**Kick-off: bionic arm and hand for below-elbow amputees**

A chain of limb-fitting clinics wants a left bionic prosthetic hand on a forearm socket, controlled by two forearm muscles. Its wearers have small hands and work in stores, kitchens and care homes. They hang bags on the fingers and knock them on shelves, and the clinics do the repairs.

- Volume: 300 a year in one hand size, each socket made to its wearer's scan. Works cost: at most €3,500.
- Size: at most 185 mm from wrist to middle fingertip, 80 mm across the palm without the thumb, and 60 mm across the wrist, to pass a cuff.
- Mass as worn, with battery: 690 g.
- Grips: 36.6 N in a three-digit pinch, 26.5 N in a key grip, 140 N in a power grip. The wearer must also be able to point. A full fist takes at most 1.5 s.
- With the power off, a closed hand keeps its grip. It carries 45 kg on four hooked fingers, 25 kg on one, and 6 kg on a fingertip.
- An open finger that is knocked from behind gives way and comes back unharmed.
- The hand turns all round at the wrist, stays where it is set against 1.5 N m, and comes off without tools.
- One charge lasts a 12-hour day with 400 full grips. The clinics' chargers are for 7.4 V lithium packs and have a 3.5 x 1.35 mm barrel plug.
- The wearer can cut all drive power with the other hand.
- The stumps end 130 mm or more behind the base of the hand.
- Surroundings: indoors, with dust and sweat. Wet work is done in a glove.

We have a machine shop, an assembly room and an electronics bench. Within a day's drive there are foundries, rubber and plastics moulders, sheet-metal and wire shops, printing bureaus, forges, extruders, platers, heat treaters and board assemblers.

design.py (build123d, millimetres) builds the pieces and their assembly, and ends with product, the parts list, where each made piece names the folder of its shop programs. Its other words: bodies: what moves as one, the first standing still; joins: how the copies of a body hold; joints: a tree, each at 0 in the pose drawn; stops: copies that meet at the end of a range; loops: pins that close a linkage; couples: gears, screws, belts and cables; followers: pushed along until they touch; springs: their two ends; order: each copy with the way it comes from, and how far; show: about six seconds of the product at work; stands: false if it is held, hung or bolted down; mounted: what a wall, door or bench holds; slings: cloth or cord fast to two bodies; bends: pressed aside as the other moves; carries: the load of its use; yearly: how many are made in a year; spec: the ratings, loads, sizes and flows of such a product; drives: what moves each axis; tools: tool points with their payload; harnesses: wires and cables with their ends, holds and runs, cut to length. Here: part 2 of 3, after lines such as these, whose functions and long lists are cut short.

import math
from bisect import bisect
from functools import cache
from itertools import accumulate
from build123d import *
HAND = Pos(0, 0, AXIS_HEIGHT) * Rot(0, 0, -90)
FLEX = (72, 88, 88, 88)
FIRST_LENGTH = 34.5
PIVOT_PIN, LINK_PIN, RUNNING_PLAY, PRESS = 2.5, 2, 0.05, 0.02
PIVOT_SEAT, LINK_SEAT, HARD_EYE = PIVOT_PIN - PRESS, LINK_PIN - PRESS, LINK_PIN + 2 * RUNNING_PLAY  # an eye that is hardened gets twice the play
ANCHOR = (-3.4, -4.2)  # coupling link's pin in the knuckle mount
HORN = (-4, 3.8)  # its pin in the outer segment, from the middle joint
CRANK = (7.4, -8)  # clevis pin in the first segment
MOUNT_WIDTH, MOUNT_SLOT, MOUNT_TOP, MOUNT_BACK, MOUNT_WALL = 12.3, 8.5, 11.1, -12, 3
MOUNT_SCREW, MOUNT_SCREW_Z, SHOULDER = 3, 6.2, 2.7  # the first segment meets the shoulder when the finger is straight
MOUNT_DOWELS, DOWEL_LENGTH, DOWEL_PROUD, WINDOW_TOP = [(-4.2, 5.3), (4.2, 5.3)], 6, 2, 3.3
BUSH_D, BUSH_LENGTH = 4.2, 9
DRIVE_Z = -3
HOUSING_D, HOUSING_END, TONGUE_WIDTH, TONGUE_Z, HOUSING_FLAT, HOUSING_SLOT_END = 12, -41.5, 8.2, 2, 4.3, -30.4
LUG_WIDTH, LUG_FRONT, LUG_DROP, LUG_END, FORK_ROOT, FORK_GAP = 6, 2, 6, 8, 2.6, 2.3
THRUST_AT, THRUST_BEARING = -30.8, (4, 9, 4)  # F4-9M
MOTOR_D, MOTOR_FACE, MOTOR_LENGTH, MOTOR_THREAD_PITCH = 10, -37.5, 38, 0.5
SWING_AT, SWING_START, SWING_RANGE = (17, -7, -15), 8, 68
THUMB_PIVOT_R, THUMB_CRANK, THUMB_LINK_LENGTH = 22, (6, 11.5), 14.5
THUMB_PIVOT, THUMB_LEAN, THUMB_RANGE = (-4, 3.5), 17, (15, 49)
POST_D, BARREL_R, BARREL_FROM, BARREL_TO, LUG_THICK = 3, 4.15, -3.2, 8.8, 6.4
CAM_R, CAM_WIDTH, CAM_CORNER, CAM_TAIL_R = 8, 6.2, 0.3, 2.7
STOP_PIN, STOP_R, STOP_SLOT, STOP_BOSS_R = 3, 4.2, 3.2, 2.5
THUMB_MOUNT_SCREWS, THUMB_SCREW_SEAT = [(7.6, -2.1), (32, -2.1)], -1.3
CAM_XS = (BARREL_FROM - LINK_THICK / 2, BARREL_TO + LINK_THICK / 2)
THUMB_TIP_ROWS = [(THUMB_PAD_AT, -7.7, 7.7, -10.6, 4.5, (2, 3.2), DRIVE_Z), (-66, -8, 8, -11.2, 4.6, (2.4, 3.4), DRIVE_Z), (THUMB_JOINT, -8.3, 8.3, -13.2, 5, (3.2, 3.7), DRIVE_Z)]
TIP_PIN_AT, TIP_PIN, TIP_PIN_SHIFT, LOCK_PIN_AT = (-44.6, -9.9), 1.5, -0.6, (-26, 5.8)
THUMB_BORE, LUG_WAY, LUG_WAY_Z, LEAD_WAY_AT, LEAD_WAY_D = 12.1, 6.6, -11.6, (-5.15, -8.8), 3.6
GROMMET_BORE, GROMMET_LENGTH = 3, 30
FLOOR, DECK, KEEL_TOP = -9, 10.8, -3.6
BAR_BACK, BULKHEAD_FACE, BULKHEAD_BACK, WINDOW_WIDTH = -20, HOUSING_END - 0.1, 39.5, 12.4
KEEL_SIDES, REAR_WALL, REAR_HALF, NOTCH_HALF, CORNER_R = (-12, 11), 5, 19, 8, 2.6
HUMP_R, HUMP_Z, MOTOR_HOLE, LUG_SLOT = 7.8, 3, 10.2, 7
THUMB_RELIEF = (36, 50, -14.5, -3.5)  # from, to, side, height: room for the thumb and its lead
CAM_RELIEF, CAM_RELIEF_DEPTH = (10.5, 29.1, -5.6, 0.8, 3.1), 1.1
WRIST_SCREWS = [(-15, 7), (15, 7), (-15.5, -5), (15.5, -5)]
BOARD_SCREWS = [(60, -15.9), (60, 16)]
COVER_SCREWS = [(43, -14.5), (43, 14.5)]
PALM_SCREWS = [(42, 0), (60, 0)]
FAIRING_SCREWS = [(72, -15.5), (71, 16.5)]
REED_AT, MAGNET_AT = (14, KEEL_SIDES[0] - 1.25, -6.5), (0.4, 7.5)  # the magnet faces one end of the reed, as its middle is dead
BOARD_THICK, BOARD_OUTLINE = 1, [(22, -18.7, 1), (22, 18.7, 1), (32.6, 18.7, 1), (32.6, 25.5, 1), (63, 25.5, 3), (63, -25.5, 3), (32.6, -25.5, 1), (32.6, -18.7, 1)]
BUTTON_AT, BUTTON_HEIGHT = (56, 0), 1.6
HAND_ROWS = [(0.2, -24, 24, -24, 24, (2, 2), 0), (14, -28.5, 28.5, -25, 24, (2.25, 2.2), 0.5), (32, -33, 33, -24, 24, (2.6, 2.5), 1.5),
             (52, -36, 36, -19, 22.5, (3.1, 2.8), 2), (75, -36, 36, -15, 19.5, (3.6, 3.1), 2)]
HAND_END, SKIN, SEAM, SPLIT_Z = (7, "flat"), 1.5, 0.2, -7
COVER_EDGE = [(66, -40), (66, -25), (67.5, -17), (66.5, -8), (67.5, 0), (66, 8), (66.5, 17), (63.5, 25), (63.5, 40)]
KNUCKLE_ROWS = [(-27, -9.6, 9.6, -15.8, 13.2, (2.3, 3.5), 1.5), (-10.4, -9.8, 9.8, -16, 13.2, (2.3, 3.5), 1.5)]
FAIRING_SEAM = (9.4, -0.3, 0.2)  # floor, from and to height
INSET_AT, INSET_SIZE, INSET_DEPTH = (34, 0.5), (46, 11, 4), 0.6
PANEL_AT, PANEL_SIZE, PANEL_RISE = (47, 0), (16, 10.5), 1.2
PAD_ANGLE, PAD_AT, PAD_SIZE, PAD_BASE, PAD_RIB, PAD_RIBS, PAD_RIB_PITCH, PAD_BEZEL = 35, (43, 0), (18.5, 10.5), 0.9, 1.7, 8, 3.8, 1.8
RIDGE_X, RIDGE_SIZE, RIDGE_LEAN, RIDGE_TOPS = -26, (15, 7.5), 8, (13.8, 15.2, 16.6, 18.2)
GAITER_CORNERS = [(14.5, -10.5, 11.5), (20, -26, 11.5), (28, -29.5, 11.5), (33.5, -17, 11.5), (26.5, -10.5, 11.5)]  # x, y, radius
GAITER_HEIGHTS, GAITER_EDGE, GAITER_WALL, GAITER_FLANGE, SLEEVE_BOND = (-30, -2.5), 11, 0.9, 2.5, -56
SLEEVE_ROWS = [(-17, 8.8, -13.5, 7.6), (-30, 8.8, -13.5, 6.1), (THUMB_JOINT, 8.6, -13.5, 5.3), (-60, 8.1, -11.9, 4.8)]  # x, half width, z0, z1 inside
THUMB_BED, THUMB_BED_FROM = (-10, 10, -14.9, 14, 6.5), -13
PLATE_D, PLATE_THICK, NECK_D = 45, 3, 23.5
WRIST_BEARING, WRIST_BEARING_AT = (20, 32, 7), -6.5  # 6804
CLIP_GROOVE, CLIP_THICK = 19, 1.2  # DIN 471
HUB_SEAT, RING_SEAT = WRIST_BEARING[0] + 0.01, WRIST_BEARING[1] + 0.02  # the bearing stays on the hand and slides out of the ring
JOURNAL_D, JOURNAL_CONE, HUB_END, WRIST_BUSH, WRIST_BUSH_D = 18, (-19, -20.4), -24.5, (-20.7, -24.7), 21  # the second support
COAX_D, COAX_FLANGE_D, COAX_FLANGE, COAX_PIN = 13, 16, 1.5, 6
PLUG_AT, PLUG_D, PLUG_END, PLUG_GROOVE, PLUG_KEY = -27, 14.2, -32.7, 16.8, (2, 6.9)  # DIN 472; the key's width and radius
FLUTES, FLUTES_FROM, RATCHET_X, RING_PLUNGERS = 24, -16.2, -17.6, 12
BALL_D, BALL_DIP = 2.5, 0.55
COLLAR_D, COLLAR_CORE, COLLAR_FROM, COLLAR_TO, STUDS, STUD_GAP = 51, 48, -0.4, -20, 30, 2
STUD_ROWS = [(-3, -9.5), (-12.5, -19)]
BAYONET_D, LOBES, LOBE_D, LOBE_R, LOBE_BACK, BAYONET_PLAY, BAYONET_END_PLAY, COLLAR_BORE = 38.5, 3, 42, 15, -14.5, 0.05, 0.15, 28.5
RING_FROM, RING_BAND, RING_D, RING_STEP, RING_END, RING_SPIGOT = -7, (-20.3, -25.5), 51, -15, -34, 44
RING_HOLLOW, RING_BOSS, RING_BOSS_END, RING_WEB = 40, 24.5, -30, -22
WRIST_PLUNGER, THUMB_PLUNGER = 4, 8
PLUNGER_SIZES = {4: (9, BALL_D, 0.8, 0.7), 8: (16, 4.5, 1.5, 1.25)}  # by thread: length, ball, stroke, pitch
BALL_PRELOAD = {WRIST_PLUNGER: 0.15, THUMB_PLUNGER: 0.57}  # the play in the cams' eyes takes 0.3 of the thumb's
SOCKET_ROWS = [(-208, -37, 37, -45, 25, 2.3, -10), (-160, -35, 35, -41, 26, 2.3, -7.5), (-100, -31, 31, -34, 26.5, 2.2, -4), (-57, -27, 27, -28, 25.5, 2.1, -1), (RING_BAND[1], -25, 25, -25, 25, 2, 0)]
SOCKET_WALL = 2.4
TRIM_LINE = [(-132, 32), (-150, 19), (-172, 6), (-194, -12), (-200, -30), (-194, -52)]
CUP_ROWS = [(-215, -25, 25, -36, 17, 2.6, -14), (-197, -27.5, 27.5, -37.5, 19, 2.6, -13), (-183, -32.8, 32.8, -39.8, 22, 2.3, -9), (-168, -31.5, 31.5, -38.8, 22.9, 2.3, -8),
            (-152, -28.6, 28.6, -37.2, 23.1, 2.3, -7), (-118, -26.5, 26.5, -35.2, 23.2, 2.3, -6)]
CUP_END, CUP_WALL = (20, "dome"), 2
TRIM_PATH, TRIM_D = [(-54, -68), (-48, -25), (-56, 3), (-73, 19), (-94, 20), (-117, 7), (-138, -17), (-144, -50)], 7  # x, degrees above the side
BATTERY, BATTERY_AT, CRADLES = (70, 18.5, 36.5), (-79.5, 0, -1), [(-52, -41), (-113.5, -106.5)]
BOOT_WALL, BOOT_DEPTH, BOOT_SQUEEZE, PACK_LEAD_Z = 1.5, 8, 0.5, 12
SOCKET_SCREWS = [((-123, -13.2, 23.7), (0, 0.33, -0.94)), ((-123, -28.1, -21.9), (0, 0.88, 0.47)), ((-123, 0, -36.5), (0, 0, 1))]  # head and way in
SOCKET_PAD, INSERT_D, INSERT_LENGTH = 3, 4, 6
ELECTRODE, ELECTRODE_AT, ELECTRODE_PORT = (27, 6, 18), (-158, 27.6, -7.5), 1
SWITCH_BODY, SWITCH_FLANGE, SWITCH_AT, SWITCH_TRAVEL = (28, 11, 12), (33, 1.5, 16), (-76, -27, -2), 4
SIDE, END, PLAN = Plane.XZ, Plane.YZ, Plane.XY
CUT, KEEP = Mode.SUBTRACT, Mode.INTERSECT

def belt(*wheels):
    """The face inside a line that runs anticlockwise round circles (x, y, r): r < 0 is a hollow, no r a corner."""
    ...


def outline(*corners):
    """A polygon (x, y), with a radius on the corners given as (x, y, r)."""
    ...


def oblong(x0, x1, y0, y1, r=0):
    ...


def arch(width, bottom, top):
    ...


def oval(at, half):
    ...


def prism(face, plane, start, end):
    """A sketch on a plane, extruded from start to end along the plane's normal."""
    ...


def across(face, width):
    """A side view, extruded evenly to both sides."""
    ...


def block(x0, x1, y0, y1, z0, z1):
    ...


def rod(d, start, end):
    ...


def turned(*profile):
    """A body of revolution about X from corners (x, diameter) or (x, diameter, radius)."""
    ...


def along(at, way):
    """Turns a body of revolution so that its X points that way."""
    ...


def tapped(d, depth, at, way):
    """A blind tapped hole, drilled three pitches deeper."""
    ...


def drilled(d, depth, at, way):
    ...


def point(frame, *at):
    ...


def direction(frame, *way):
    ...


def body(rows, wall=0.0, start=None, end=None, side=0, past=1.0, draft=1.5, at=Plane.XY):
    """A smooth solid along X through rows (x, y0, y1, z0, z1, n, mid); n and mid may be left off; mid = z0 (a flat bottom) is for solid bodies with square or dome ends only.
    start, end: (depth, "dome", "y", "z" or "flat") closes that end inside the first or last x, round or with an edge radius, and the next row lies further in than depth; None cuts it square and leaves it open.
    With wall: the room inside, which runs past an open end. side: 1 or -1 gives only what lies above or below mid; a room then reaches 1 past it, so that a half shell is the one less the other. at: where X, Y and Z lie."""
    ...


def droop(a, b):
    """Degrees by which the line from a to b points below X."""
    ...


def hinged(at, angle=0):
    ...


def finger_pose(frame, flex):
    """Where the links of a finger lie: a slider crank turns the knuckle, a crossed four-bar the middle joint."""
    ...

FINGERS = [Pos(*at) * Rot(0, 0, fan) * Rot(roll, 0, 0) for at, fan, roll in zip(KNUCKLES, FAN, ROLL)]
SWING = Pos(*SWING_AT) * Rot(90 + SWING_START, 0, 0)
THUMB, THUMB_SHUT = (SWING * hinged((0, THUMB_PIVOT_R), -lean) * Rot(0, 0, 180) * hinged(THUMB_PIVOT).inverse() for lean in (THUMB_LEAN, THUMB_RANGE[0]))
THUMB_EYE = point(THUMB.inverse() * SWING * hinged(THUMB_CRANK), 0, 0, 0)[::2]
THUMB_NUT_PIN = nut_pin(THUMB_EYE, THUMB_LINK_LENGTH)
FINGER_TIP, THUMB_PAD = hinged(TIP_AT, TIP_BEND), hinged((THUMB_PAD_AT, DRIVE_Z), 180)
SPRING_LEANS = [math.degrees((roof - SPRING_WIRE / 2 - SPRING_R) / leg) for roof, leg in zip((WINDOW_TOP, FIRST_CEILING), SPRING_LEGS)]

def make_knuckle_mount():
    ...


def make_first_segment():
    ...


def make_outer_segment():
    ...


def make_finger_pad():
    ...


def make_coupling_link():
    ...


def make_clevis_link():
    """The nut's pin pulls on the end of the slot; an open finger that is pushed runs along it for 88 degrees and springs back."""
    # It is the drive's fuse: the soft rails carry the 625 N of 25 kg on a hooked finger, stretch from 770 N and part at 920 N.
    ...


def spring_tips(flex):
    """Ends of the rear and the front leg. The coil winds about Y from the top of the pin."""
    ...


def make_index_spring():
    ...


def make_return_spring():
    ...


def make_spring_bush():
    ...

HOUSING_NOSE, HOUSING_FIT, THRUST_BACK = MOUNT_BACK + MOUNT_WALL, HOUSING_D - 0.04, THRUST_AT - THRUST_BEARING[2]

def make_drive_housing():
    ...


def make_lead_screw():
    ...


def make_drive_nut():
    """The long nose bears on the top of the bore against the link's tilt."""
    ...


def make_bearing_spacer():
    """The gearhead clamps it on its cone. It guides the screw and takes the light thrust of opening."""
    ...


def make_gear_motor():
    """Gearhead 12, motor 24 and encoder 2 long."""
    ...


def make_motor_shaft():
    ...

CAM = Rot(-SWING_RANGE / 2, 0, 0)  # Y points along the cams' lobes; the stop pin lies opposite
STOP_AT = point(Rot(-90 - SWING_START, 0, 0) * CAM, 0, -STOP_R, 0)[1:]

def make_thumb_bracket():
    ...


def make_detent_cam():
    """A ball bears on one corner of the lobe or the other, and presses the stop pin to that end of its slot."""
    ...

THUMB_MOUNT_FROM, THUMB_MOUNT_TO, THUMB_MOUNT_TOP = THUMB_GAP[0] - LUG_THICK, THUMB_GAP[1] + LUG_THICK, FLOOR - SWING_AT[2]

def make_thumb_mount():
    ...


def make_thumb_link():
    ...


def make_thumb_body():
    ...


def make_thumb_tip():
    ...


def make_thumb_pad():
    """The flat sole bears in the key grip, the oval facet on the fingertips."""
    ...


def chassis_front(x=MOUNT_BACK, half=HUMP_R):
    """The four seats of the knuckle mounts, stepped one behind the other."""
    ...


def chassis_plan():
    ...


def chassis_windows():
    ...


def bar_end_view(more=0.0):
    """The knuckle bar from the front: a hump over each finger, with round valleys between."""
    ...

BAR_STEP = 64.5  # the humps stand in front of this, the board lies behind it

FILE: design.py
def make_chassis():
    with BuildPart() as chassis:
        add(prism(chassis_plan(), PLAN, FLOOR, 19))
        add([prism(window, PLAN, FLOOR, 19) for window in chassis_windows()], mode=CUT)
        add(block(-1, BAR_STEP, -40, 40, DECK, 20), mode=CUT)
        add(block(BAR_STEP - 1, 85, -40, 40, FLOOR, 20).cut(prism(bar_end_view(), END, 60, 90)), mode=CUT)
        add(block(REAR_WALL, BULKHEAD_BACK, -40, 40, KEEL_TOP, 20), mode=CUT)
        add(prism(oblong(*THUMB_RELIEF[:2], -40, THUMB_RELIEF[2], 3.1), PLAN, FLOOR, THUMB_RELIEF[3]), mode=CUT)
        add(block(-1, REAR_WALL, -NOTCH_HALF, NOTCH_HALF, KEEL_TOP, 20), mode=CUT)  # the wrist's lead rises here
        for finger in FINGERS:
            add(finger * Pos(0, 0, DRIVE_Z) * turned((MOUNT_BACK, 0), (MOUNT_BACK, HOUSING_D + 0.6), (MOUNT_BACK - 0.3, HOUSING_D), (BULKHEAD_FACE, HOUSING_D),
                                                    (BULKHEAD_FACE, MOTOR_HOLE), (-53, MOTOR_HOLE), (-53, 0)), mode=CUT)
            add(finger * block(BAR_BACK - 0.5, MOUNT_BACK + 1, -LUG_SLOT / 2, LUG_SLOT / 2, -20, DRIVE_Z), mode=CUT)
            add(finger * rod(MOUNT_SCREW, (MOUNT_BACK, 0, MOUNT_SCREW_Z), (BAR_BACK - 1, 0, MOUNT_SCREW_Z)), mode=CUT)
            add([finger * drilled(LINK_SEAT, DOWEL_LENGTH - DOWEL_PROUD, (MOUNT_BACK, y, z), (-1, 0, 0)) for y, z in MOUNT_DOWELS], mode=CUT)
        add(prism(oblong(*CAM_RELIEF), PLAN, FLOOR, FLOOR + CAM_RELIEF_DEPTH), mode=CUT)
        add([rod(3, (0, y, z), (REAR_WALL + 3, y, z)) for y, z in WRIST_SCREWS], mode=CUT)
        add([tapped(2, 6, (x, y, DECK), (0, 0, -1)) for x, y in BOARD_SCREWS + COVER_SCREWS], mode=CUT)
        add([tapped(2, 6, (x, y, FLOOR), (0, 0, 1)) for x, y in PALM_SCREWS + FAIRING_SCREWS], mode=CUT)
        add([rod(3, (x, y, FLOOR), (x, y, KEEL_TOP)) for x, y in THUMB_MOUNT_SCREWS], mode=CUT)
    return chassis.part


# ---------------------------------------------------------------- wrist
SINK_D, WELL_D, SINK_HOLE = 6.8, 5.8, 3.2  # ISO 10642 and ISO 4762 M3
WRIST_BEARING_BACK = WRIST_BEARING_AT - WRIST_BEARING[2]


def countersunk_hole(sunk=0.01):
    return turned((-sunk, 0), (-sunk, SINK_D), (0, SINK_D), ((SINK_D - SINK_HOLE) / 2, SINK_HOLE), (6, SINK_HOLE), (6, 0))


def round_about(count, radius):
    return [(radius * math.cos(2 * math.pi * k / count), radius * math.sin(2 * math.pi * k / count)) for k in range(count)]


FLUTE_R = (WRIST_BEARING[0] + BALL_D) / 2 - BALL_DIP
CLICK_R = (BAYONET_D - BALL_D) / 2 + BALL_DIP


def make_wrist_hub():
    seat, groove, journal = HUB_SEAT, WRIST_BEARING_BACK - CLIP_THICK - 0.1, JOURNAL_D - RUNNING_PLAY
    with BuildPart() as hub:
        add(turned((-COAX_FLANGE - 0.1, COAX_D), (-COAX_FLANGE - 0.1, COAX_FLANGE_D + 0.5), (0, COAX_FLANGE_D + 0.5),
                   (0, PLATE_D), (-PLATE_THICK, PLATE_D), (-PLATE_THICK, NECK_D, 0.2), (WRIST_BEARING_AT, NECK_D), (WRIST_BEARING_AT, seat), (WRIST_BEARING_BACK, seat),
                   (WRIST_BEARING_BACK, CLIP_GROOVE), (groove, CLIP_GROOVE), (groove, seat), (JOURNAL_CONE[0], seat), (JOURNAL_CONE[1], journal),
                   (HUB_END + 0.5, journal), (HUB_END, journal - 1), (HUB_END, COAX_D)))
        add([along((-PLATE_THICK, y, z), (1, 0, 0)) * countersunk_hole() for y, z in WRIST_SCREWS], mode=CUT)
        add([rod(BALL_D, (FLUTES_FROM, y, z), (HUB_END, y, z)) for y, z in round_about(FLUTES, FLUTE_R)], mode=CUT)  # the ratchet
    return hub.part


def make_wrist_bush():
    (front, rear), outside = WRIST_BUSH, WRIST_BUSH_D + 2 * PRESS
    with BuildPart() as bush:
        add(turned((front, JOURNAL_D + 1), (front, outside), (rear, outside), (rear, JOURNAL_D), (front - 0.5, JOURNAL_D)))
    return bush.part


def bayonet_outline(play=0.0):
    with BuildSketch() as lobes:
        Circle(BAYONET_D / 2 + play)
        with PolarLocations(LOBE_D / 2 - LOBE_R, LOBES):
            Circle(LOBE_R + 4 * play)
    return lobes.sketch.face()


COLLAR_RECESS, COLLAR_LIP, COLLAR_CHAMBER, COLLAR_LUGS = PLATE_D + 0.6, -PLATE_THICK - 0.4, LOBE_D + 1.5, LOBE_BACK - BAYONET_END_PLAY
STUD_GROOVE_R = (COLLAR_CORE + STUD_GAP) / 2 + 0.1


def make_wrist_collar():
    with BuildPart() as collar:
        studs = [corner for a, b in STUD_ROWS for corner in ((a, COLLAR_CORE), (a, COLLAR_D), (b, COLLAR_D), (b, COLLAR_CORE))]
        bore = BAYONET_D + 2 * BAYONET_PLAY
        add(turned((COLLAR_FROM, COLLAR_RECESS), (COLLAR_FROM, COLLAR_CORE), *studs, (COLLAR_TO, COLLAR_CORE), (COLLAR_TO, bore + 1), (COLLAR_TO + 0.5, bore), (COLLAR_LUGS, bore),
                   (COLLAR_LUGS, COLLAR_CHAMBER), (WRIST_BEARING_AT, COLLAR_CHAMBER), (WRIST_BEARING_AT, COLLAR_BORE), (COLLAR_LIP, COLLAR_BORE), (COLLAR_LIP, COLLAR_RECESS)))
        add(prism(Rot(0, 0, 180 / LOBES) * bayonet_outline(BAYONET_PLAY), END, COLLAR_TO, COLLAR_LUGS), mode=CUT)  # the ring's lobes pass here
        add([rod(BALL_D, (COLLAR_TO, y, z), (COLLAR_LUGS, y, z)) for y, z in round_about(LOBES, CLICK_R)], mode=CUT)  # it clicks shut
        with BuildSketch(END):
            with PolarLocations(STUD_GROOVE_R + STUD_GAP, STUDS):
                SlotCenterToCenter(2 * STUD_GAP, STUD_GAP)
        extrude(amount=COLLAR_TO, mode=CUT)
    return collar.part


RING_GROOVES, PLUG_SEAT = (-27.5, -30.5), PLUG_AT - COAX_FLANGE


def make_socket_ring():
    keys = [corner for x in RING_GROOVES for corner in ((x, RING_SPIGOT), (x, RING_SPIGOT - 1), (x - 1.5, RING_SPIGOT - 1), (x - 1.5, RING_SPIGOT))]  # the resin keys into these
    with BuildPart() as ring:
        add(turned((RING_FROM, RING_SEAT + 1.6), (RING_FROM, LOBE_D - 2), (RING_FROM - 1, LOBE_D), (LOBE_BACK, LOBE_D), (LOBE_BACK, BAYONET_D),
                   (RING_BAND[0], BAYONET_D), (RING_BAND[0], RING_D - 2), (RING_BAND[0] - 1, RING_D), (RING_BAND[1] + 0.5, RING_D), (RING_BAND[1], RING_D - 1), (RING_BAND[1], RING_SPIGOT), *keys,
                   (RING_END + 0.5, RING_SPIGOT), (RING_END, RING_SPIGOT - 1), (RING_END, RING_HOLLOW), (RING_WEB, RING_HOLLOW), (RING_WEB, RING_BOSS), (RING_BOSS_END, RING_BOSS),
                   (RING_BOSS_END, PLUG_D), (PLUG_SEAT, PLUG_D), (PLUG_SEAT, COAX_FLANGE_D), (PLUG_AT, COAX_FLANGE_D), (PLUG_AT, PLUG_GROOVE), (PLUG_AT + 1.1, PLUG_GROOVE),
                   (PLUG_AT + 1.1, COAX_FLANGE_D), (WRIST_BUSH[1], COAX_FLANGE_D), (WRIST_BUSH[1], WRIST_BUSH_D), (WRIST_BUSH[0], WRIST_BUSH_D), (WRIST_BUSH[0] + 0.5, WRIST_BUSH_D + 0.3),
                   (RING_STEP, WRIST_BUSH_D + 0.3), (RING_STEP, COLLAR_BORE), (WRIST_BEARING_BACK, COLLAR_BORE), (WRIST_BEARING_BACK, RING_SEAT), (RING_FROM - 0.8, RING_SEAT)))
        add(block(LOBE_BACK, 0, -30, 30, -30, 30).cut(prism(bayonet_outline(), END, LOBE_BACK, 0)), mode=CUT)
        add([rod(WRIST_PLUNGER, (RATCHET_X, y / 2, z / 2), (RATCHET_X, y, z)) for y, z in round_about(RING_PLUNGERS, 20)], mode=CUT)
        add(rod(PLUG_KEY[0], (PLUG_SEAT, 0, PLUG_KEY[1]), (RING_BOSS_END, 0, PLUG_KEY[1])), mode=CUT)
    return ring.part


PLUG_PORTS, SWITCH_PORT = [(0, 1.9), (-2.4, -2.6), (2.4, -2.6)], (7.6, -2)  # supply and two electrodes; battery
PH4, SH3, NANO_FIT = (4.6, 10, 4.7), (2.6, 4.2, 3), (6.1, 3.7, 6.7)  # sockets for JST PH, JST SH and Nano-Fit plugs: depth, width, height


def port(size):
    depth, width, height = size
    return block(-depth, depth, -width / 2, width / 2, -height / 2, height / 2)


def make_coaxial_socket():
    """Its flange is shut in between hub and chassis; only its contact springs touch the plug."""
    outside, bore = COAX_D - 0.1, COAX_PIN + 0.3
    with BuildPart() as socket:
        add(turned((-0.1, 0), (-0.1, COAX_FLANGE_D), (-COAX_FLANGE - 0.1, COAX_FLANGE_D), (-COAX_FLANGE - 0.1, outside),
                   (HUB_END + 0.5, outside), (HUB_END, outside - 1), (HUB_END, bore + 1), (HUB_END + 0.5, bore), (-7, bore), (-7, 0)))
    return socket.part


def make_coaxial_plug():
    """With the hand off and the circlip out, it is drawn forward on its leads and unplugged."""
    with BuildPart() as plug:
        add(turned((-8, 0), (-8, COAX_PIN - 1.5), (-9, COAX_PIN), (PLUG_AT, COAX_PIN), (PLUG_AT, COAX_FLANGE_D - 0.1), (PLUG_SEAT, COAX_FLANGE_D - 0.1),
                   (PLUG_SEAT, PLUG_D - 0.1), (PLUG_END, PLUG_D - 0.1), (PLUG_END, 0)))
        add(rod(PLUG_KEY[0] - 0.1, (PLUG_SEAT, 0, PLUG_KEY[1]), (RING_BOSS_END, 0, PLUG_KEY[1])))
        add([Pos(PLUG_END, y, z) * port(size) for (y, z), size in zip(PLUG_PORTS, (PH4, SH3, SH3))], mode=CUT)
    return plug.part


# ---------------------------------------------------------------- skin of the hand
@cache
def hand_body(depth=0.0):
    """The outside of the palm, or the surface that lies so deep under it."""
    return body(HAND_ROWS, depth, end=HAND_END, draft=0)


@cache
def gaiter_body(depth=0.0):
    """The bulb round the thumb's root."""
    low, high = GAITER_HEIGHTS
    bulb = prism(belt(*[(x, y, r - depth) for x, y, r in GAITER_CORNERS]), PLAN, low + depth, high - depth)
    return bulb.fillet(GAITER_EDGE - depth, bulb.edges().filter_by(Axis.Z, reverse=True))


def thumb_bed(more=0.0):
    """The hollow in the palm in which the thumb lies beside the index finger."""
    y0, y1, z0, z1, r = THUMB_BED
    return THUMB_SHUT * prism(oblong(y0 - more, y1 + more, z0 - more, z1 + more, r + more), END, THUMB_BED_FROM, -80)


@cache
def palm_body(depth=0.0):
    return hand_body(depth).cut(thumb_bed(depth))


def knuckle_ridges():
    """A low swell runs back from each knuckle into the cover."""
    with BuildPart() as ridge:
        with BuildSketch():
            Ellipse(*RIDGE_SIZE)
            split(bisect_by=Plane.XZ)
        revolve(axis=Axis.X)
    return [finger * hinged((RIDGE_X, top - RIDGE_SIZE[1]), RIDGE_LEAN) * Rot(90, 0, 0) * ridge.part for finger, top in zip(FINGERS, RIDGE_TOPS)]


def knuckle_zone(back=0.0):
    """All that lies in front of the cover's wavy edge."""
    edge = [Vector(x - back, y, -30) for x, y in COVER_EDGE]
    corners = [edge[-1], Vector(95, 40, -30), Vector(95, -40, -30), edge[0]]
    return Solid.extrude(Face(Wire([Edge.make_spline(edge), *[Edge.make_line(a, b) for a, b in zip(corners, corners[1:])]])), (0, 0, 60))


def screw_well(at, seat, way):
    """Clearance hole and counterbore for an M2 cap screw whose head bears at the height seat."""
    return along((*at, seat), (0, 0, way)) * turned((-12, 0), (-12, 2.3), (0, 2.3), (0, 4.2), (14, 4.2), (14, 0))


def inset_window(more=0.0):
    (x, z), (length, height, r) = INSET_AT, INSET_SIZE
    return prism(oblong(x - length / 2 - more, x + length / 2 + more, z - height / 2 - more, z + height / 2 + more, r + more), SIDE, -45, -15)


BOARD_TOP = DECK + BOARD_THICK
COVER_SEAT, PALM_SEAT, FAIRING_SEAT = BOARD_TOP + 7, FLOOR - 4, FLOOR - 2


def make_back_cover():
    ridges = knuckle_ridges()
    with BuildPart() as cover:
        add(ridges)
        add(prism(oval(PANEL_AT, [half + SEAM for half in PANEL_SIZE]), PLAN, 0, 30), mode=CUT)
        add(hand_body())
        add(hand_body(SKIN).cut(*[rod(6, (x, y, BOARD_TOP), (x, y, 30)) for x, y in COVER_SCREWS]), mode=CUT)
        add(block(-2, 90, -45, 45, -40, SPLIT_Z), mode=CUT)
        add(knuckle_zone(SEAM), mode=CUT)
        add(gaiter_body(), mode=CUT)
        add(inset_window(SEAM).cut(hand_body(INSET_DEPTH)), mode=CUT)
        add([screw_well(at, COVER_SEAT, 1) for at in COVER_SCREWS], mode=CUT)
        add(rod(9, (*BUTTON_AT, 15), (*BUTTON_AT, 30)), mode=CUT)
    return cover.part


def make_palm_shell():
    inner, outer = (prism(oval(PAD_AT, [half + more for half in PAD_SIZE]), PLAN, 16, 44) for more in (SEAM, PAD_BEZEL))
    with BuildPart() as shell:
        add(palm_body())
        add((PAD_FRAME * outer.cut(inner)) & hand_body(-PAD_BASE))  # the bezel round the ribbed pad
        add(gaiter_body(), mode=CUT)
        add(palm_body(SKIN).cut(*[rod(6.4, (x, y, FLOOR), (x, y, -30)) for x, y in PALM_SCREWS]), mode=CUT)
        add(block(-2, 90, -45, 45, SPLIT_Z - SEAM, 40).cut(hand_body(SKIN + SEAM)), mode=CUT)
        add(knuckle_zone(SEAM), mode=CUT)
        add([screw_well(at, PALM_SEAT, -1) for at in PALM_SCREWS], mode=CUT)
    return shell.part


def make_knuckle_fairing():
    hump, ridges = body(KNUCKLE_ROWS, end=(3, "flat"), draft=0), knuckle_ridges()
    behind = prism(outline(*chassis_front(MOUNT_BACK + 0.2, HUMP_R + 0.4), (50, 34.3), (50, -34.3)), PLAN, -30, 30)
    with BuildPart() as fairing:
        add(hand_body())
        for finger, ridge in zip(FINGERS, ridges):
            add(finger * hump)
            add(ridge)
        add(knuckle_zone(), mode=KEEP)
        add(prism(bar_end_view(0.3), END, 50, 90) & behind & block(50, 90, -40, 40, FLOOR, 30), mode=CUT)  # slides over the knuckle bar
        for finger in FINGERS:
            add(finger * prism(arch(MOUNT_WIDTH + 0.5, -9.3, MOUNT_TOP + 0.2), END, -14, 0), mode=CUT)
            add(finger * prism(oblong(-LUG_SLOT / 2, LUG_SLOT / 2, -14.6, 0, 2), END, -30, 0), mode=CUT)
        add(thumb_bed(), mode=CUT)
        add([FINGERS[k] * block(-27, -9, side * FAIRING_SEAM[0], side * 14, *FAIRING_SEAM[1:]) for k, side in ((0, -1), (3, 1))], mode=CUT)
        add([screw_well(at, FAIRING_SEAT, -1) for at in FAIRING_SCREWS], mode=CUT)
    return fairing.part


def make_side_inset():
    with BuildPart() as inset:
        add(inset_window() & hand_body(-0.4))
        add(hand_body(INSET_DEPTH), mode=CUT)
    return inset.part


BUTTON_TOP = BOARD_TOP + BUTTON_HEIGHT + 0.4  # more than the sintered cover strays


def membrane_crown():
    return prism(oval(PANEL_AT, PANEL_SIZE), PLAN, 12, 30) & hand_body(-PANEL_RISE)


def membrane_stem():
    return along((*BUTTON_AT, BUTTON_TOP), (0, 0, 1)) * turned((0, 0), (0, 3), (9, 4), (9, 0))


def make_switch_membrane():
    with BuildPart() as membrane:
        add(membrane_crown())
        add(hand_body(), mode=CUT)
        add(membrane_stem())  # reaches down to the program switch
    return membrane.part


PAD_FRAME = Rot(-90 - PAD_ANGLE, 0, 0)  # Z points out of the heel of the hand


def under_pad(depth=0.0):
    return PAD_FRAME.inverse() * hand_body(depth)


def palm_pad_crown():
    ribs = []
    for k in range(PAD_RIBS):
        x = (k - (PAD_RIBS - 1) / 2) * PAD_RIB_PITCH
        half = PAD_SIZE[1] * math.sqrt(1 - (x / PAD_SIZE[0]) ** 2) - 2.2
        ribs += [prism(Pos(PAD_AT[0] + x, PAD_AT[1]) * Rot(0, 0, -25) * belt((0, row * 1.7, 1), (0, row * half, 1)), PLAN, 15, 45) for row in (-1, 1)]
    base = prism(oval(PAD_AT, PAD_SIZE), PLAN, 16, 44)
    return (base & under_pad(-PAD_RIB)).cut(block(0, 90, -20, 20, 17, 43).cut(*ribs).cut(under_pad(-PAD_BASE)))


def make_palm_pad():
    with BuildPart() as pad:
        add(palm_pad_crown())
        add(under_pad(), mode=CUT)
    return pad.part


def gaiter_sleeve(more=0.0):
    """Lies loose round the thumb, so that the whole length stretches."""
    sections = [END.offset(x) * oblong(-half - more, half + more, z0 - more, z1 + more, 5.3 + more).outer_wire() for x, half, z0, z1 in SLEEVE_ROWS]
    return THUMB * Solid.make_loft(sections, ruled=True)


def gaiter_outside():
    flange = gaiter_body(-GAITER_FLANGE) & palm_body(SKIN) & block(SKIN, 60, -50, 20, -40, 10)
    return gaiter_body().fuse(gaiter_sleeve(GAITER_WALL), flange)


def gaiter_rooms():
    """The inside of the hand, of the bulb and of the sleeve, and the thumb's tip in the collar."""
    return [palm_body(SKIN + GAITER_WALL), gaiter_body(GAITER_WALL), gaiter_sleeve() & THUMB * block(SLEEVE_BOND, 0, -20, 20, -20, 20), THUMB * body(THUMB_TIP_ROWS, draft=0)]


def make_thumb_gaiter():
    """Chloroprene of 25 Shore A. Its flange is tucked and bonded under both shells, its collar is bonded to the thumb."""
    with BuildPart() as gaiter:
        add(THUMB.inverse() * gaiter_outside())
        for room in gaiter_rooms():
            add(THUMB.inverse() * room, mode=CUT)
    return gaiter.part


@cache
def socket_body(depth=0.0):
    return body(SOCKET_ROWS, depth, draft=0)


def elbow_zone(forward=0.0):
    """All that lies behind the socket's rim."""
    edge = [Vector(x + forward, -50, z - forward / 2) for x, z in TRIM_LINE]
    corners = [edge[-1], Vector(-230, -50, edge[-1].Z), Vector(-230, -50, edge[0].Z), edge[0]]
    return Solid.extrude(Face(Wire([Edge.make_spline(edge), *[Edge.make_line(a, b) for a, b in zip(corners, corners[1:])]])), (0, 100, 0))


def side_box(at, size, r, more=0.0):
    """A box with round corners as seen from the side."""
    return Pos(*at) * across(oblong(-size[0] / 2 - more, size[0] / 2 + more, -size[2] / 2 - more, size[2] / 2 + more, r + more), size[1])


def battery_section(more=0.0):
    return Pos(*BATTERY_AT[1:]) * oblong(-BATTERY[1] / 2 - more, BATTERY[1] / 2 + more, -BATTERY[2] / 2 - more, BATTERY[2] / 2 + more, 9 + more)


def make_outer_socket():
    front = BATTERY_AT[0] + BATTERY[0] / 2 + BOOT_WALL
    with BuildPart() as fittings:  # what stands inside the wall
        add(block(RING_END, RING_BAND[1] + 2, -40, 40, -40, 40))
        add(side_box((SWITCH_AT[0], SWITCH_AT[1] - 2, SWITCH_AT[2]), (SWITCH_FLANGE[0], 9, SWITCH_FLANGE[2]), 3, 2))
        for start, end in CRADLES:
            add(prism(battery_section(BOOT_WALL + 1.8), END, start, end))
            add(block(start, end, -1.5, 1.5, -45, 40))
        add([along(*screw) * rod(12, (-3, 0, 0), (SOCKET_PAD, 0, 0)) for screw in SOCKET_SCREWS])
        add(prism(battery_section(BOOT_WALL), END, -120, front), mode=CUT)
        add(prism(battery_section(-3), END, front, front + 4), mode=CUT)
    with BuildPart() as socket:
        add(socket_body())
        add(socket_body(SOCKET_WALL).cut(fittings.part), mode=CUT)
        add(elbow_zone(), mode=CUT)
        add(rod(RING_SPIGOT + 0.2, (RING_END - 1, 0, 0), (0, 0, 0)), mode=CUT)
        add(side_box(SWITCH_AT, (SWITCH_BODY[0], 12, SWITCH_BODY[2]), 1, 0.15), mode=CUT)
        add(side_box((SWITCH_AT[0], SWITCH_AT[1] - 4, SWITCH_AT[2]), (SWITCH_FLANGE[0], 8, SWITCH_FLANGE[2]), 3, 0.3), mode=CUT)
        add([along(*screw) * countersunk_hole(2) for screw in SOCKET_SCREWS], mode=CUT)
    return socket.part


ELECTRODES = [(ELECTRODE_AT[0], side * ELECTRODE_AT[1], ELECTRODE_AT[2]) for side in (-1, 1)]


def make_inner_socket():
    rear = BATTERY_AT[0] - BATTERY[0] / 2 - BOOT_WALL
    with BuildPart() as socket:
        add(socket_body(SOCKET_WALL + 0.1) & elbow_zone(4))  # the rim closes the gap between the walls
        add(body(CUP_ROWS, end=CUP_END, draft=0))
        add([side_box((x, y * 0.985, z), (ELECTRODE[0], 5, ELECTRODE[2]), 3, 1.6) for x, y, z in ELECTRODES])
        add(rod(12, (rear + BOOT_SQUEEZE, 0, -6), (rear - 6, 0, -6)))  # presses the battery into its cradle
        add([along(*screw) * rod(11, (SOCKET_PAD, 0, 0), (SOCKET_PAD + 13, 0, 0)) for screw in SOCKET_SCREWS])
        add(body(CUP_ROWS, CUP_WALL, end=CUP_END, draft=0), mode=CUT)
        add(elbow_zone(), mode=CUT)
        add([side_box(at, (ELECTRODE[0], 12, ELECTRODE[2]), 3, 0.05) for at in ELECTRODES], mode=CUT)
        add([block(x, x + 24, y * 0.97, y * 1.3, z - 2.5, z + 2.5) for x, y, z in ELECTRODES], mode=CUT)  # for plug and lead
        add([along(*screw) * rod(INSERT_D, (0, 0, 0), (SOCKET_PAD + INSERT_LENGTH + 1.8, 0, 0)) for screw in SOCKET_SCREWS], mode=CUT)
    return socket.part

def make_battery_boot():
    """A soft cup on each end of the pack."""
    with BuildPart() as boot:
        with BuildSketch(END.offset(-BOOT_WALL)):
            RectangleRounded(BATTERY[1] + 2 * BOOT_WALL, BATTERY[2] + 2 * BOOT_WALL, 9 + BOOT_WALL)
            with Locations((0, PACK_LEAD_Z)):
                Circle(3, mode=CUT)
        extrude(amount=BOOT_WALL + BOOT_DEPTH)
        with BuildSketch(END):
            RectangleRounded(*BATTERY[1:], 9)
        extrude(amount=BOOT_DEPTH, mode=CUT)
    return boot.part


def make_forearm_trim():
    spots = []
    for x, angle in TRIM_PATH:
        ray = Axis((x, 0, -3), (0, math.cos(math.radians(angle)), math.sin(math.radians(angle))))
        hit = max((p for p, _ in socket_body().find_intersection_points(ray)), key=lambda p: p.Y)
        spots.append(hit - ray.direction * 0.8)
    path = Edge.make_spline(spots)
    stations = [(0, 0.45), (0.006, 0.8), (0.018, 1), *[(k / 24, 1) for k in range(1, 24)], (0.982, 1), (0.994, 0.8), (1, 0.45)]
    with BuildPart() as trim:
        for t, size in stations:
            at, way = path @ t, path % t
            inward = Vector(at.X, 0, -3) - at
            with BuildSketch(Plane(at, x_dir=inward - way * inward.dot(way), z_dir=way)):
                Circle(size * TRIM_D / 2)
        loft()
        add(socket_body(), mode=CUT)
    return trim.part


# ---------------------------------------------------------------- electrics
def make_control_board():
    with BuildPart() as board:
        add(prism(outline(*BOARD_OUTLINE), PLAN, 0, BOARD_THICK))
        with Locations(*BOARD_SCREWS, *COVER_SCREWS):
            Hole(1.1)
    return board.part


def make_battery():
    with BuildPart() as battery:
        with BuildSketch(END):
            RectangleRounded(*BATTERY[1:], 9)
        extrude(amount=BATTERY[0] / 2, both=True)
    return battery.part


def make_electrode():
    with BuildPart() as electrode:
        add(side_box((0, 0, 0), ELECTRODE, 3))
        add([side_box((x, -ELECTRODE[1] / 2, 0), (4, 1, 12), 1) for x in (-9, 0, 9)])  # skin contacts
        add(Pos(ELECTRODE[0] / 2, ELECTRODE_PORT, 0) * Rot(90, 0, 0) * port(SH3), mode=CUT)
    return electrode.part


SLIDER_X, CHARGE_X = -7, 8


def make_switch_module():
    with BuildPart() as module:
        add(side_box((0, SWITCH_BODY[1] / 2, 0), SWITCH_BODY, 1))
        add(side_box((0, -SWITCH_FLANGE[1] / 2, 0), SWITCH_FLANGE, 3))
        add(block(SLIDER_X - 2.5, SLIDER_X + 2.5 + SWITCH_TRAVEL, -2, 3, -2.05, 2.05), mode=CUT)
        add(block(SLIDER_X - 2.5, SLIDER_X + 2.5 + SWITCH_TRAVEL, 1.5, 3, -3.05, 3.05), mode=CUT)
        add(rod(3.9, (CHARGE_X, -2, 0), (CHARGE_X, 7, 0)), mode=CUT)  # charge socket, barrel 3.5 x 1.35
        add(rod(1.3, (CHARGE_X, 0, 0), (CHARGE_X, 7, 0)))
        add(Pos(-SWITCH_BODY[0] / 2, *SWITCH_PORT) * port(NANO_FIT), mode=CUT)
    return module.part


def make_switch_slider():
    with BuildPart() as slider:
        add([block(-2.5, 2.5, -3.5, 2.95, -2, 2), block(-2.5, 2.5, 1.55, 2.95, -3, 3)])
    return slider.part


REED = (10, 2.5, 2.5)


def make_reed_switch():
    with BuildPart() as reed:
        Box(*REED)
    return reed.part


# ---------------------------------------------------------------- standard parts, axis along Z, the lead grommet's along X
UPRIGHT = Rot(0, -90, 0)


def make_pin(d, length):
    with BuildPart() as pin:
        add(UPRIGHT * turned((0, 0), (0, 0.8 * d), (0.1 * d, d), (length - 0.1 * d, d), (length, 0.8 * d), (length, 0)))
    return pin.part


def make_knurled_pin():
    with BuildPart() as pin:
        add([make_pin(LINK_PIN, 10), rod(LINK_PIN + 0.09, (0, 0, 6.8), (0, 0, 9.8))])
    return pin.part


def make_insert():
    with BuildPart() as insert:
        add(UPRIGHT * turned((0, 3), (0, INSERT_D), (-INSERT_LENGTH, INSERT_D), (-INSERT_LENGTH, 3)))
    return insert.part


def make_lead_grommet():
    with BuildPart() as grommet:
        add(turned((0, GROMMET_BORE), (0, LEAD_WAY_D - 0.1), (-GROMMET_LENGTH, LEAD_WAY_D - 0.1), (-GROMMET_LENGTH, GROMMET_BORE)))
    return grommet.part


def make_cap_screw(d, length):
    head, key = {2: (3.8, 1.5), 3: (5.5, 2.5)}[d]
    with BuildPart() as screw:
        add(UPRIGHT * turned((-length, 0), (-length, 0.76 * d), (0.12 * d - length, d), (0, d), (0, head), (0.9 * d, head), (d, 0.92 * head), (d, 0)))
        with BuildSketch(PLAN.offset(d)):
            RegularPolygon(key / 2, 6, major_radius=False)
        extrude(amount=-0.55 * d, mode=CUT)
    return screw.part


def make_countersunk_screw(length):
    with BuildPart() as screw:
        add(UPRIGHT * turned((-length, 0), (-length, 2.4), (0.3 - length, 3), (-1.86, 3), (0, 6.72), (0, 0)))
        with BuildSketch():
            RegularPolygon(1, 6, major_radius=False)
        extrude(amount=-1.3, mode=CUT)
    return screw.part


def make_inner_ring(bore, outside, width):
    shoulder = bore + 0.32 * (outside - bore)
    with BuildPart() as ring:
        add(UPRIGHT * turned((0, bore), (0, shoulder), (width, shoulder), (width, bore)))
    return ring.part


def make_outer_ring(bore, outside, width):
    shield, shoulder = bore + 0.32 * (outside - bore) + 0.06, outside - 0.32 * (outside - bore)
    with BuildPart() as ring:
        add(UPRIGHT * turned((0, shoulder), (0, outside), (width, outside), (width, shoulder), (width - 0.3, shoulder), (width - 0.3, shield), (0.3, shield), (0.3, shoulder)))
    return ring.part


def make_shaft_washer(bore, outside, width):
    with BuildPart() as washer:
        add(UPRIGHT * turned((0, bore), (0, outside - 0.2), (0.3 * width, outside - 0.2), (0.3 * width, bore)))
    return washer.part


def make_housing_washer(bore, outside, width):
    """With the caged balls."""
    with BuildPart() as washer:
        add(UPRIGHT * turned((0.3 * width, bore + 0.2), (0.3 * width, outside - 0.6), (0.7 * width, outside - 0.6), (0.7 * width, outside), (width, outside), (width, bore + 0.2)))
    return washer.part


def make_circlip():
    inner = CLIP_GROOVE / 2
    with BuildPart() as clip:
        with BuildSketch():
            with Locations((0, 0.5)):
                Circle(inner + 2.1)
            with Locations((0, -inner)):
                Rectangle(11.6, 8)
            Circle(inner + 4, mode=KEEP)
            Circle(inner, mode=CUT)
            with Locations((0, -inner)):
                Rectangle(3.6, 10, mode=CUT)
            with Locations((-3.8, -10.9), (3.8, -10.9)):
                Circle(1, mode=CUT)
        extrude(amount=CLIP_THICK)
    return clip.part


def make_plug_circlip():
    outer = PLUG_GROOVE / 2
    with BuildPart() as clip:
        with BuildSketch():
            Circle(outer + 1)
            with Locations((0, -0.4)):
                Circle(outer - 1.6, mode=CUT)
            with Locations((0, -outer)):
                Rectangle(10.8, 9.6)
                Rectangle(4.2, 12, mode=CUT)
            Circle(outer, mode=KEEP)
            with Locations((-3.8, -5), (3.8, -5)):
                Circle(0.85, mode=CUT)
        extrude(amount=1)
    return clip.part


def make_plunger_body(d):
    length, ball, _, _ = PLUNGER_SIZES[d]
    with BuildPart() as plunger:
        add(UPRIGHT * turned((0, ball + 0.02), (0, 0.85 * d), (-0.075 * d, d), (0.075 * d - length, d), (-length, 0.85 * d), (-length, 0), (-0.6 * length, 0), (-0.6 * length, ball + 0.1)))
        add(block(-d, d, -0.075 * d, 0.075 * d, -length, 0.18 * d - length), mode=CUT)
    return plunger.part


def make_plunger_ball(d):
    """As it sits, pressed in by its preload."""
    _, size, stroke, _ = PLUNGER_SIZES[d]
    with BuildPart() as ball:
        with Locations((0, 0, stroke - BALL_PRELOAD[d] - size / 2)):
            Sphere(size / 2)
    return ball.part


# ---------------------------------------------------------------- places
def facing(at, way):
    """A place in the hand for a standard part whose Z points that way."""
    return HAND * Plane(at, z_dir=way).location


def pinned(frame, at, length):
    return frame * Pos(at[0], -length / 2, at[1]) * Rot(-90, 0, 0)


MOUNTS = [HAND * finger for finger in FINGERS]
POSES = [finger_pose(mount, flex) for mount, flex in zip(MOUNTS, FLEX)]
BRACKET_PLACE, THUMB_PLACE = HAND * SWING, HAND * THUMB
DRIVES = [frame * Pos(0, 0, DRIVE_Z) for frame in (*MOUNTS, THUMB_PLACE)]
NUTS = [pose["nut"] for pose in POSES] + [THUMB_PLACE * Pos(THUMB_NUT_PIN[0], 0, DRIVE_Z)]
SPRINGS = [mount * Pos(0, -spring_tips(flex)[1][1] / 2, 0) * Rot(0, SPRING_LEANS[0], 0) for mount, flex in zip(MOUNTS, FLEX)]
BALL_SUNK = BALL_D / 2 + BALL_PRELOAD[WRIST_PLUNGER] - PLUNGER_SIZES[WRIST_PLUNGER][2]
CLICKS = range(0, RING_PLUNGERS, RING_PLUNGERS // LOBES)  # these face the collar, and are set through the hole opposite; the others face the hub
WRIST_PLUNGERS = [facing((RATCHET_X, r * y, r * z), (0, out * y, out * z)) for k, (y, z) in enumerate(round_about(RING_PLUNGERS, 1))
                  for r, out in [(CLICK_R + BALL_SUNK, 1) if k in CLICKS else (FLUTE_R - BALL_SUNK, -1)]]
THUMB_PLUNGERS = [facing((SWING_AT[0] + x, SWING_AT[1] + CAM_R + 0.1, SWING_AT[2]), (0, -1, 0)) for x in CAM_XS]
SOCKET_SCREW_PLACES = [facing(head, -Vector(way)) for head, way in SOCKET_SCREWS]
PIN_SIZES = {"Knuckle pin": (PIVOT_PIN, 16), "Middle pin": (PIVOT_PIN, 14), "Anchor pin": (LINK_PIN, 12), "Crank pin": (LINK_PIN, 16),
             "Drive pin": (LINK_PIN, 6),  # parallel, as the shop has no taper reamer
             "Bracket pin": (LINK_PIN, 8), "Tip pin": (TIP_PIN, 14), "Thumb post": (POST_D, 30), "Stop pin": (STOP_PIN, 24), "Lock pin": (LINK_PIN, 16), "Mount dowel": (LINK_PIN, DOWEL_LENGTH)}

if __name__ == "__main__":
    cam, horn_pin, boot, insert, m3x12 = make_detent_cam(), make_knurled_pin(), make_battery_boot(), make_insert(), make_cap_screw(3, 12)
    pins = {name: make_pin(*size) for name, size in PIN_SIZES.items()}
    knuckle_mount, first_segment, outer_segment, finger_pad = make_knuckle_mount(), make_first_segment(), make_outer_segment(), make_finger_pad()
    coupling_link, clevis_link, index_spring, spring, spring_bush = make_coupling_link(), make_clevis_link(), make_index_spring(), make_return_spring(), make_spring_bush()
    housing, lead_screw, nut, spacer, motor, motor_shaft = make_drive_housing(), make_lead_screw(), make_drive_nut(), make_bearing_spacer(), make_gear_motor(), make_motor_shaft()
    shaft_washer, housing_washer, electrode = make_shaft_washer(*THRUST_BEARING), make_housing_washer(*THRUST_BEARING), make_electrode()
    plungers, balls = ({d: make(d) for d in PLUNGER_SIZES} for make in (make_plunger_body, make_plunger_ball))
    m2x6, m2x8, m2x12, knuckle_screw, sunk8, sunk10 = make_cap_screw(2, 6), make_cap_screw(2, 8), make_cap_screw(2, 12), make_cap_screw(MOUNT_SCREW, 10), make_countersunk_screw(8), make_countersunk_screw(10)
    assembly = Compound(children=[
        HAND * make_outer_socket(),  # Outer socket-1
        HAND * make_inner_socket(),  # Inner socket-1
        HAND * make_forearm_trim(),  # Forearm trim-1
        HAND * make_socket_ring(),  # Socket ring-1
        HAND * make_wrist_collar(),  # Wrist collar-1
        HAND * make_coaxial_plug(),  # Coaxial plug-1
        HAND * Pos(*BATTERY_AT) * make_battery(),  # Battery-1
        *[HAND * Pos(*BATTERY_AT) * Rot(0, 0, turn) * Pos(-BATTERY[0] / 2, 0, 0) * boot for turn in (0, 180)],  # Battery boot
        *[place * sunk10 for place in SOCKET_SCREW_PLACES],  # Socket screw
        *[place * Pos(0, 0, -SOCKET_PAD) * insert for place in SOCKET_SCREW_PLACES],  # Socket insert
        HAND * Pos(*ELECTRODES[0]) * Rot(180, 0, 0) * electrode,  # Electrode-1
        HAND * Pos(*ELECTRODES[1]) * electrode,  # Electrode-2
        HAND * Pos(*SWITCH_AT) * make_switch_module(),  # Switch module-1
        HAND * Pos(*SWITCH_AT) * Pos(SLIDER_X, 0, 0) * make_switch_slider(),  # Switch slider-1
        *[place * plungers[WRIST_PLUNGER] for place in WRIST_PLUNGERS],  # Plunger
        *[place * balls[WRIST_PLUNGER] for place in WRIST_PLUNGERS],  # Plunger ball
        HAND * make_wrist_bush(),  # Wrist bush-1
        facing((PLUG_AT, 0, 0), (1, 0, 0)) * make_plug_circlip(),  # Plug circlip-1
        HAND * make_wrist_hub(),  # Wrist hub-1
        HAND * make_coaxial_socket(),  # Coaxial socket-1
        facing((WRIST_BEARING_AT, 0, 0), (-1, 0, 0)) * make_inner_ring(*WRIST_BEARING),  # Wrist bearing inner-1
        facing((WRIST_BEARING_AT, 0, 0), (-1, 0, 0)) * make_outer_ring(*WRIST_BEARING),  # Wrist bearing outer-1
        facing((WRIST_BEARING_BACK, 0, 0), (-1, 0, 0)) * make_circlip(),  # Circlip-1
        *[facing((-PLATE_THICK, y, z), (-1, 0, 0)) * sunk8 for y, z in WRIST_SCREWS],  # Wrist screw
        HAND * make_chassis(),  # Chassis-1
        HAND * Pos(0, 0, DECK) * make_control_board(),  # Control board-1
        HAND * Pos(*REED_AT) * make_reed_switch(),  # Reed switch-1
        HAND * make_knuckle_fairing(),  # Knuckle fairing-1
        HAND * make_back_cover(),  # Back cover-1
        HAND * make_side_inset(),  # Side inset-1
        HAND * make_switch_membrane(),  # Switch membrane-1
        HAND * make_palm_shell(),  # Palm shell-1
        HAND * PAD_FRAME * make_palm_pad(),  # Palm pad-1
        THUMB_PLACE * make_thumb_gaiter(),  # Thumb gaiter-1
        *[facing((x, y, BOARD_TOP), (0, 0, 1)) * m2x6 for x, y in BOARD_SCREWS],  # Board screw
        *[facing((x, y, FAIRING_SEAT), (0, 0, -1)) * m2x6 for x, y in FAIRING_SCREWS],  # Fairing screw
        *[facing((x, y, PALM_SEAT), (0, 0, -1)) * m2x8 for x, y in PALM_SCREWS],  # Palm screw
        *[facing((x, y, COVER_SEAT), (0, 0, 1)) * m2x12 for x, y in COVER_SCREWS],  # Cover screw
        *[drive * housing for drive in DRIVES],  # Drive housing
        *[drive * lead_screw for drive in DRIVES],  # Lead screw
        *[drive * hinged((THRUST_BACK, 0), 90) * shaft_washer for drive in DRIVES],  # Thrust bearing shaft washer
        *[drive * hinged((THRUST_BACK, 0), 90) * housing_washer for drive in DRIVES],  # Thrust bearing housing washer
        *[drive * Pos(MOTOR_FACE, 0, 0) * spacer for drive in DRIVES],  # Bearing spacer
        *[drive * Pos(MOTOR_FACE, 0, 0) * motor for drive in DRIVES],  # Gear motor
        *[drive * Pos(MOTOR_FACE, 0, 0) * motor_shaft for drive in DRIVES],  # Motor shaft
        *[place * nut for place in NUTS],  # Drive nut
        *[pinned(place, (0, -LUG_DROP), 6) * pins["Drive pin"] for place in NUTS],  # Drive pin
        *[mount * knuckle_mount for mount in MOUNTS],  # Knuckle mount
        *[mount * hinged((MOUNT_BACK + MOUNT_WALL, MOUNT_SCREW_Z), 90) * knuckle_screw for mount in MOUNTS],  # Knuckle screw
        *[pinned(mount, (0, 0), 16) * pins["Knuckle pin"] for mount in MOUNTS],  # Knuckle pin
        *[pinned(mount, ANCHOR, 12) * pins["Anchor pin"] for mount in MOUNTS],  # Anchor pin
        *[mount * along((MOUNT_BACK + DOWEL_PROUD, y, z), (-1, 0, 0)) * UPRIGHT.inverse() * pins["Mount dowel"] for mount in MOUNTS for y, z in MOUNT_DOWELS],  # Mount dowel
        *[mount * Rot(0, 0, 90) * Pos(-BUSH_LENGTH / 2, 0, 0) * spring_bush for mount in MOUNTS],  # Spring bush
        SPRINGS[0] * index_spring,  # Index spring-1
        *[place * spring for place in SPRINGS[1:]],  # Return spring
        *[pose["first"] * first_segment for pose in POSES],  # First segment
        *[pinned(pose["first"], CRANK, 16) * pins["Crank pin"] for pose in POSES],  # Crank pin
        *[pinned(pose["first"], (FIRST_LENGTH, 0), 14) * pins["Middle pin"] for pose in POSES],  # Middle pin
        *[pose["outer"] * outer_segment for pose in POSES],  # Outer segment
        *[pinned(pose["outer"], HORN, 10) * horn_pin for pose in POSES],  # Horn pin
        *[pose["outer"] * FINGER_TIP * finger_pad for pose in POSES],  # Finger pad
        *[pose["link"] * coupling_link for pose in POSES],  # Coupling link
        *[pose["clevis"] * clevis_link for pose in POSES],  # Clevis link
        HAND * Pos(*SWING_AT) * make_thumb_mount(),  # Thumb mount-1
        *[facing((x, y, SWING_AT[2] + THUMB_SCREW_SEAT), (0, 0, -1)) * m3x12 for x, y in THUMB_MOUNT_SCREWS],  # Thumb mount screw
        BRACKET_PLACE * hinged((THUMB_MOUNT_FROM, 0), 90) * pins["Thumb post"],  # Thumb post-1
        *[place * plungers[THUMB_PLUNGER] for place in THUMB_PLUNGERS],  # Thumb plunger
        *[place * balls[THUMB_PLUNGER] for place in THUMB_PLUNGERS],  # Thumb plunger ball
        *[HAND * Pos(*SWING_AT) * CAM * Pos(x, 0, 0) * Rot(0, 0, 90) * cam for x in CAM_XS],  # Detent cam
        BRACKET_PLACE * Pos(sum(CAM_XS) / 2 - 12, *STOP_AT) * Rot(0, 90, 0) * pins["Stop pin"],  # Stop pin-1
        BRACKET_PLACE * make_thumb_bracket(),  # Thumb bracket-1
        BRACKET_PLACE * Pos(MAGNET_AT[0], BARREL_R, MAGNET_AT[1]) * Rot(90, 0, 0) * make_pin(3, 2),  # Magnet-1
        pinned(BRACKET_PLACE, THUMB_CRANK, 8) * pins["Bracket pin"],  # Bracket pin-1
        THUMB_PLACE * hinged(THUMB_NUT_PIN, droop(THUMB_NUT_PIN, THUMB_EYE)) * make_thumb_link(),  # Thumb link-1
        THUMB_PLACE * make_thumb_body(),  # Thumb body-1
        pinned(THUMB_PLACE, THUMB_PIVOT, 16) * pins["Knuckle pin"],  # Knuckle pin-5
        THUMB_PLACE * Pos(MOUNT_BACK + 0.5, *LEAD_WAY_AT) * make_lead_grommet(),  # Lead grommet-1
        THUMB_PLACE * make_thumb_tip(),  # Thumb tip-1
        pinned(THUMB_PLACE * Pos(0, TIP_PIN_SHIFT, 0), TIP_PIN_AT, 14) * pins["Tip pin"],  # Tip pin-1
        THUMB_PLACE * Pos(*LOCK_PIN_AT, DRIVE_Z - 8.5) * pins["Lock pin"],  # Lock pin-1
        THUMB_PLACE * THUMB_PAD * make_thumb_pad(),  # Thumb pad-1
    ])


# ---------------------------------------------------------------- product
def at(*p):
    return point(HAND, *p)


def way(*v):
    return direction(HAND, *v)


def thread(male, d, pitch, start, end):
    return {"male": male, "d": d, "pitch": pitch, "from": [start, 0, 0], "to": [end, 0, 0]}


def numbered(k, *names):
    return [f"{name}-{k}" for name in names]


def copies(name, count):
    return [f"{name}-{k + 1}" for k in range(count)]


def hinge(name, on, moves, frame, where=(0, 0), axis=(0, 1, 0), **more):
    return {"name": name, "type": "hinge", "on": on, "moves": moves, "at": point(frame, where[0], 0, where[1]), "axis": direction(frame, *axis), **more}


def loop(a, b, frame, where=(0, 0)):
    return {"between": [a, b], "at": point(frame, where[0], 0, where[1]), "axis": direction(frame, 0, 1, 0)}


def put(names, frame=None, side=None, travel=30):
    step = {"put": [names] if isinstance(names, str) else names}
    return {**step, "from": direction(frame, *Vector(side).normalized()), "travel": travel} if side else step


FRONT, REAR, FLANK, OTHER_FLANK, ABOVE, BELOW = (1, 0, 0), (-1, 0, 0), (0, 1, 0), (0, -1, 0), (0, 0, 1), (0, 0, -1)
ALLOY, SOFT_ALLOY, CAST, ACETAL = "aluminium 7075-T6", "aluminium 5052-H32", "aluminium A356", "acetal (POM)"
STAINLESS, SPRING_STEEL = "stainless steel 420", "stainless spring steel 301"
BLACK, GLOSS, RUBBER, ANODISED = "black plastic", "#0b0b10 gloss paint", "black rubber", "#17171b anodised aluminium"
MADE = {
    "Outer socket": ("PA12", GLOSS), "Inner socket": ("PA12", BLACK), "Battery boot": ("silicone", RUBBER), "Forearm trim": ("PA12", "#4a4c55 gloss paint"),
    "Socket ring": ("aluminium 6061-T6", "aluminium"), "Wrist collar": (ALLOY, ANODISED), "Wrist hub": (ALLOY, ANODISED), "Chassis": (ALLOY, ANODISED),
    "Control board": ("FR4", "green"), "Knuckle fairing": ("PA12", GLOSS), "Back cover": ("PA12", "#8b8e98 paint"), "Side inset": ("PA12", "#dcdde2 paint"),
    "Switch membrane": ("rubber CR", "#6c6f78 rubber"), "Palm shell": ("PA12", "#74777f paint"), "Palm pad": ("rubber CR", RUBBER), "Thumb gaiter": ("rubber CR", RUBBER),
    "Drive housing": (ALLOY, "aluminium"), "Lead screw": ("stainless steel 303", "stainless steel"), "Bearing spacer": ("phosphor bronze", "bronze"), "Drive nut": ("phosphor bronze", "bronze"),
    "Knuckle mount": ("stainless steel 316", "polished stainless steel"), "Spring bush": (ACETAL, BLACK), "Index spring": (SPRING_STEEL, "blackened steel"),
    "Return spring": (SPRING_STEEL, "blackened steel"), "First segment": (CAST, "aluminium"), "Outer segment": ("PA6-GF30", BLACK), "Finger pad": ("rubber CR", RUBBER),
    "Coupling link": (STAINLESS, "stainless steel"), "Clevis link": (SOFT_ALLOY, "aluminium"), "Thumb link": (STAINLESS, "stainless steel"),
    "Detent cam": (STAINLESS, "stainless steel"), "Wrist bush": ("phosphor bronze", "bronze"),
    "Thumb mount": (ALLOY, ANODISED), "Thumb bracket": (ALLOY, ANODISED), "Thumb body": (CAST, "black paint"), "Thumb tip": ("PA12", BLACK), "Thumb pad": ("rubber CR", RUBBER),
}
MOTOR = "coreless DC gear motor 10 x 24, 7.2 V, 2.6 ohm, 3.4 mN m/A, planetary gearhead 20:1, Hall encoder"
COAX, SWITCH = "coaxial wrist plug and socket, 6 poles, turning, 12 V 5 A", "slide switch and charge module, 12 V 5 A, with 4 A fuse"
PLUNGER = "ball plunger M{} x {}, slot, steel, heavy spring, with thread lock, {} N"
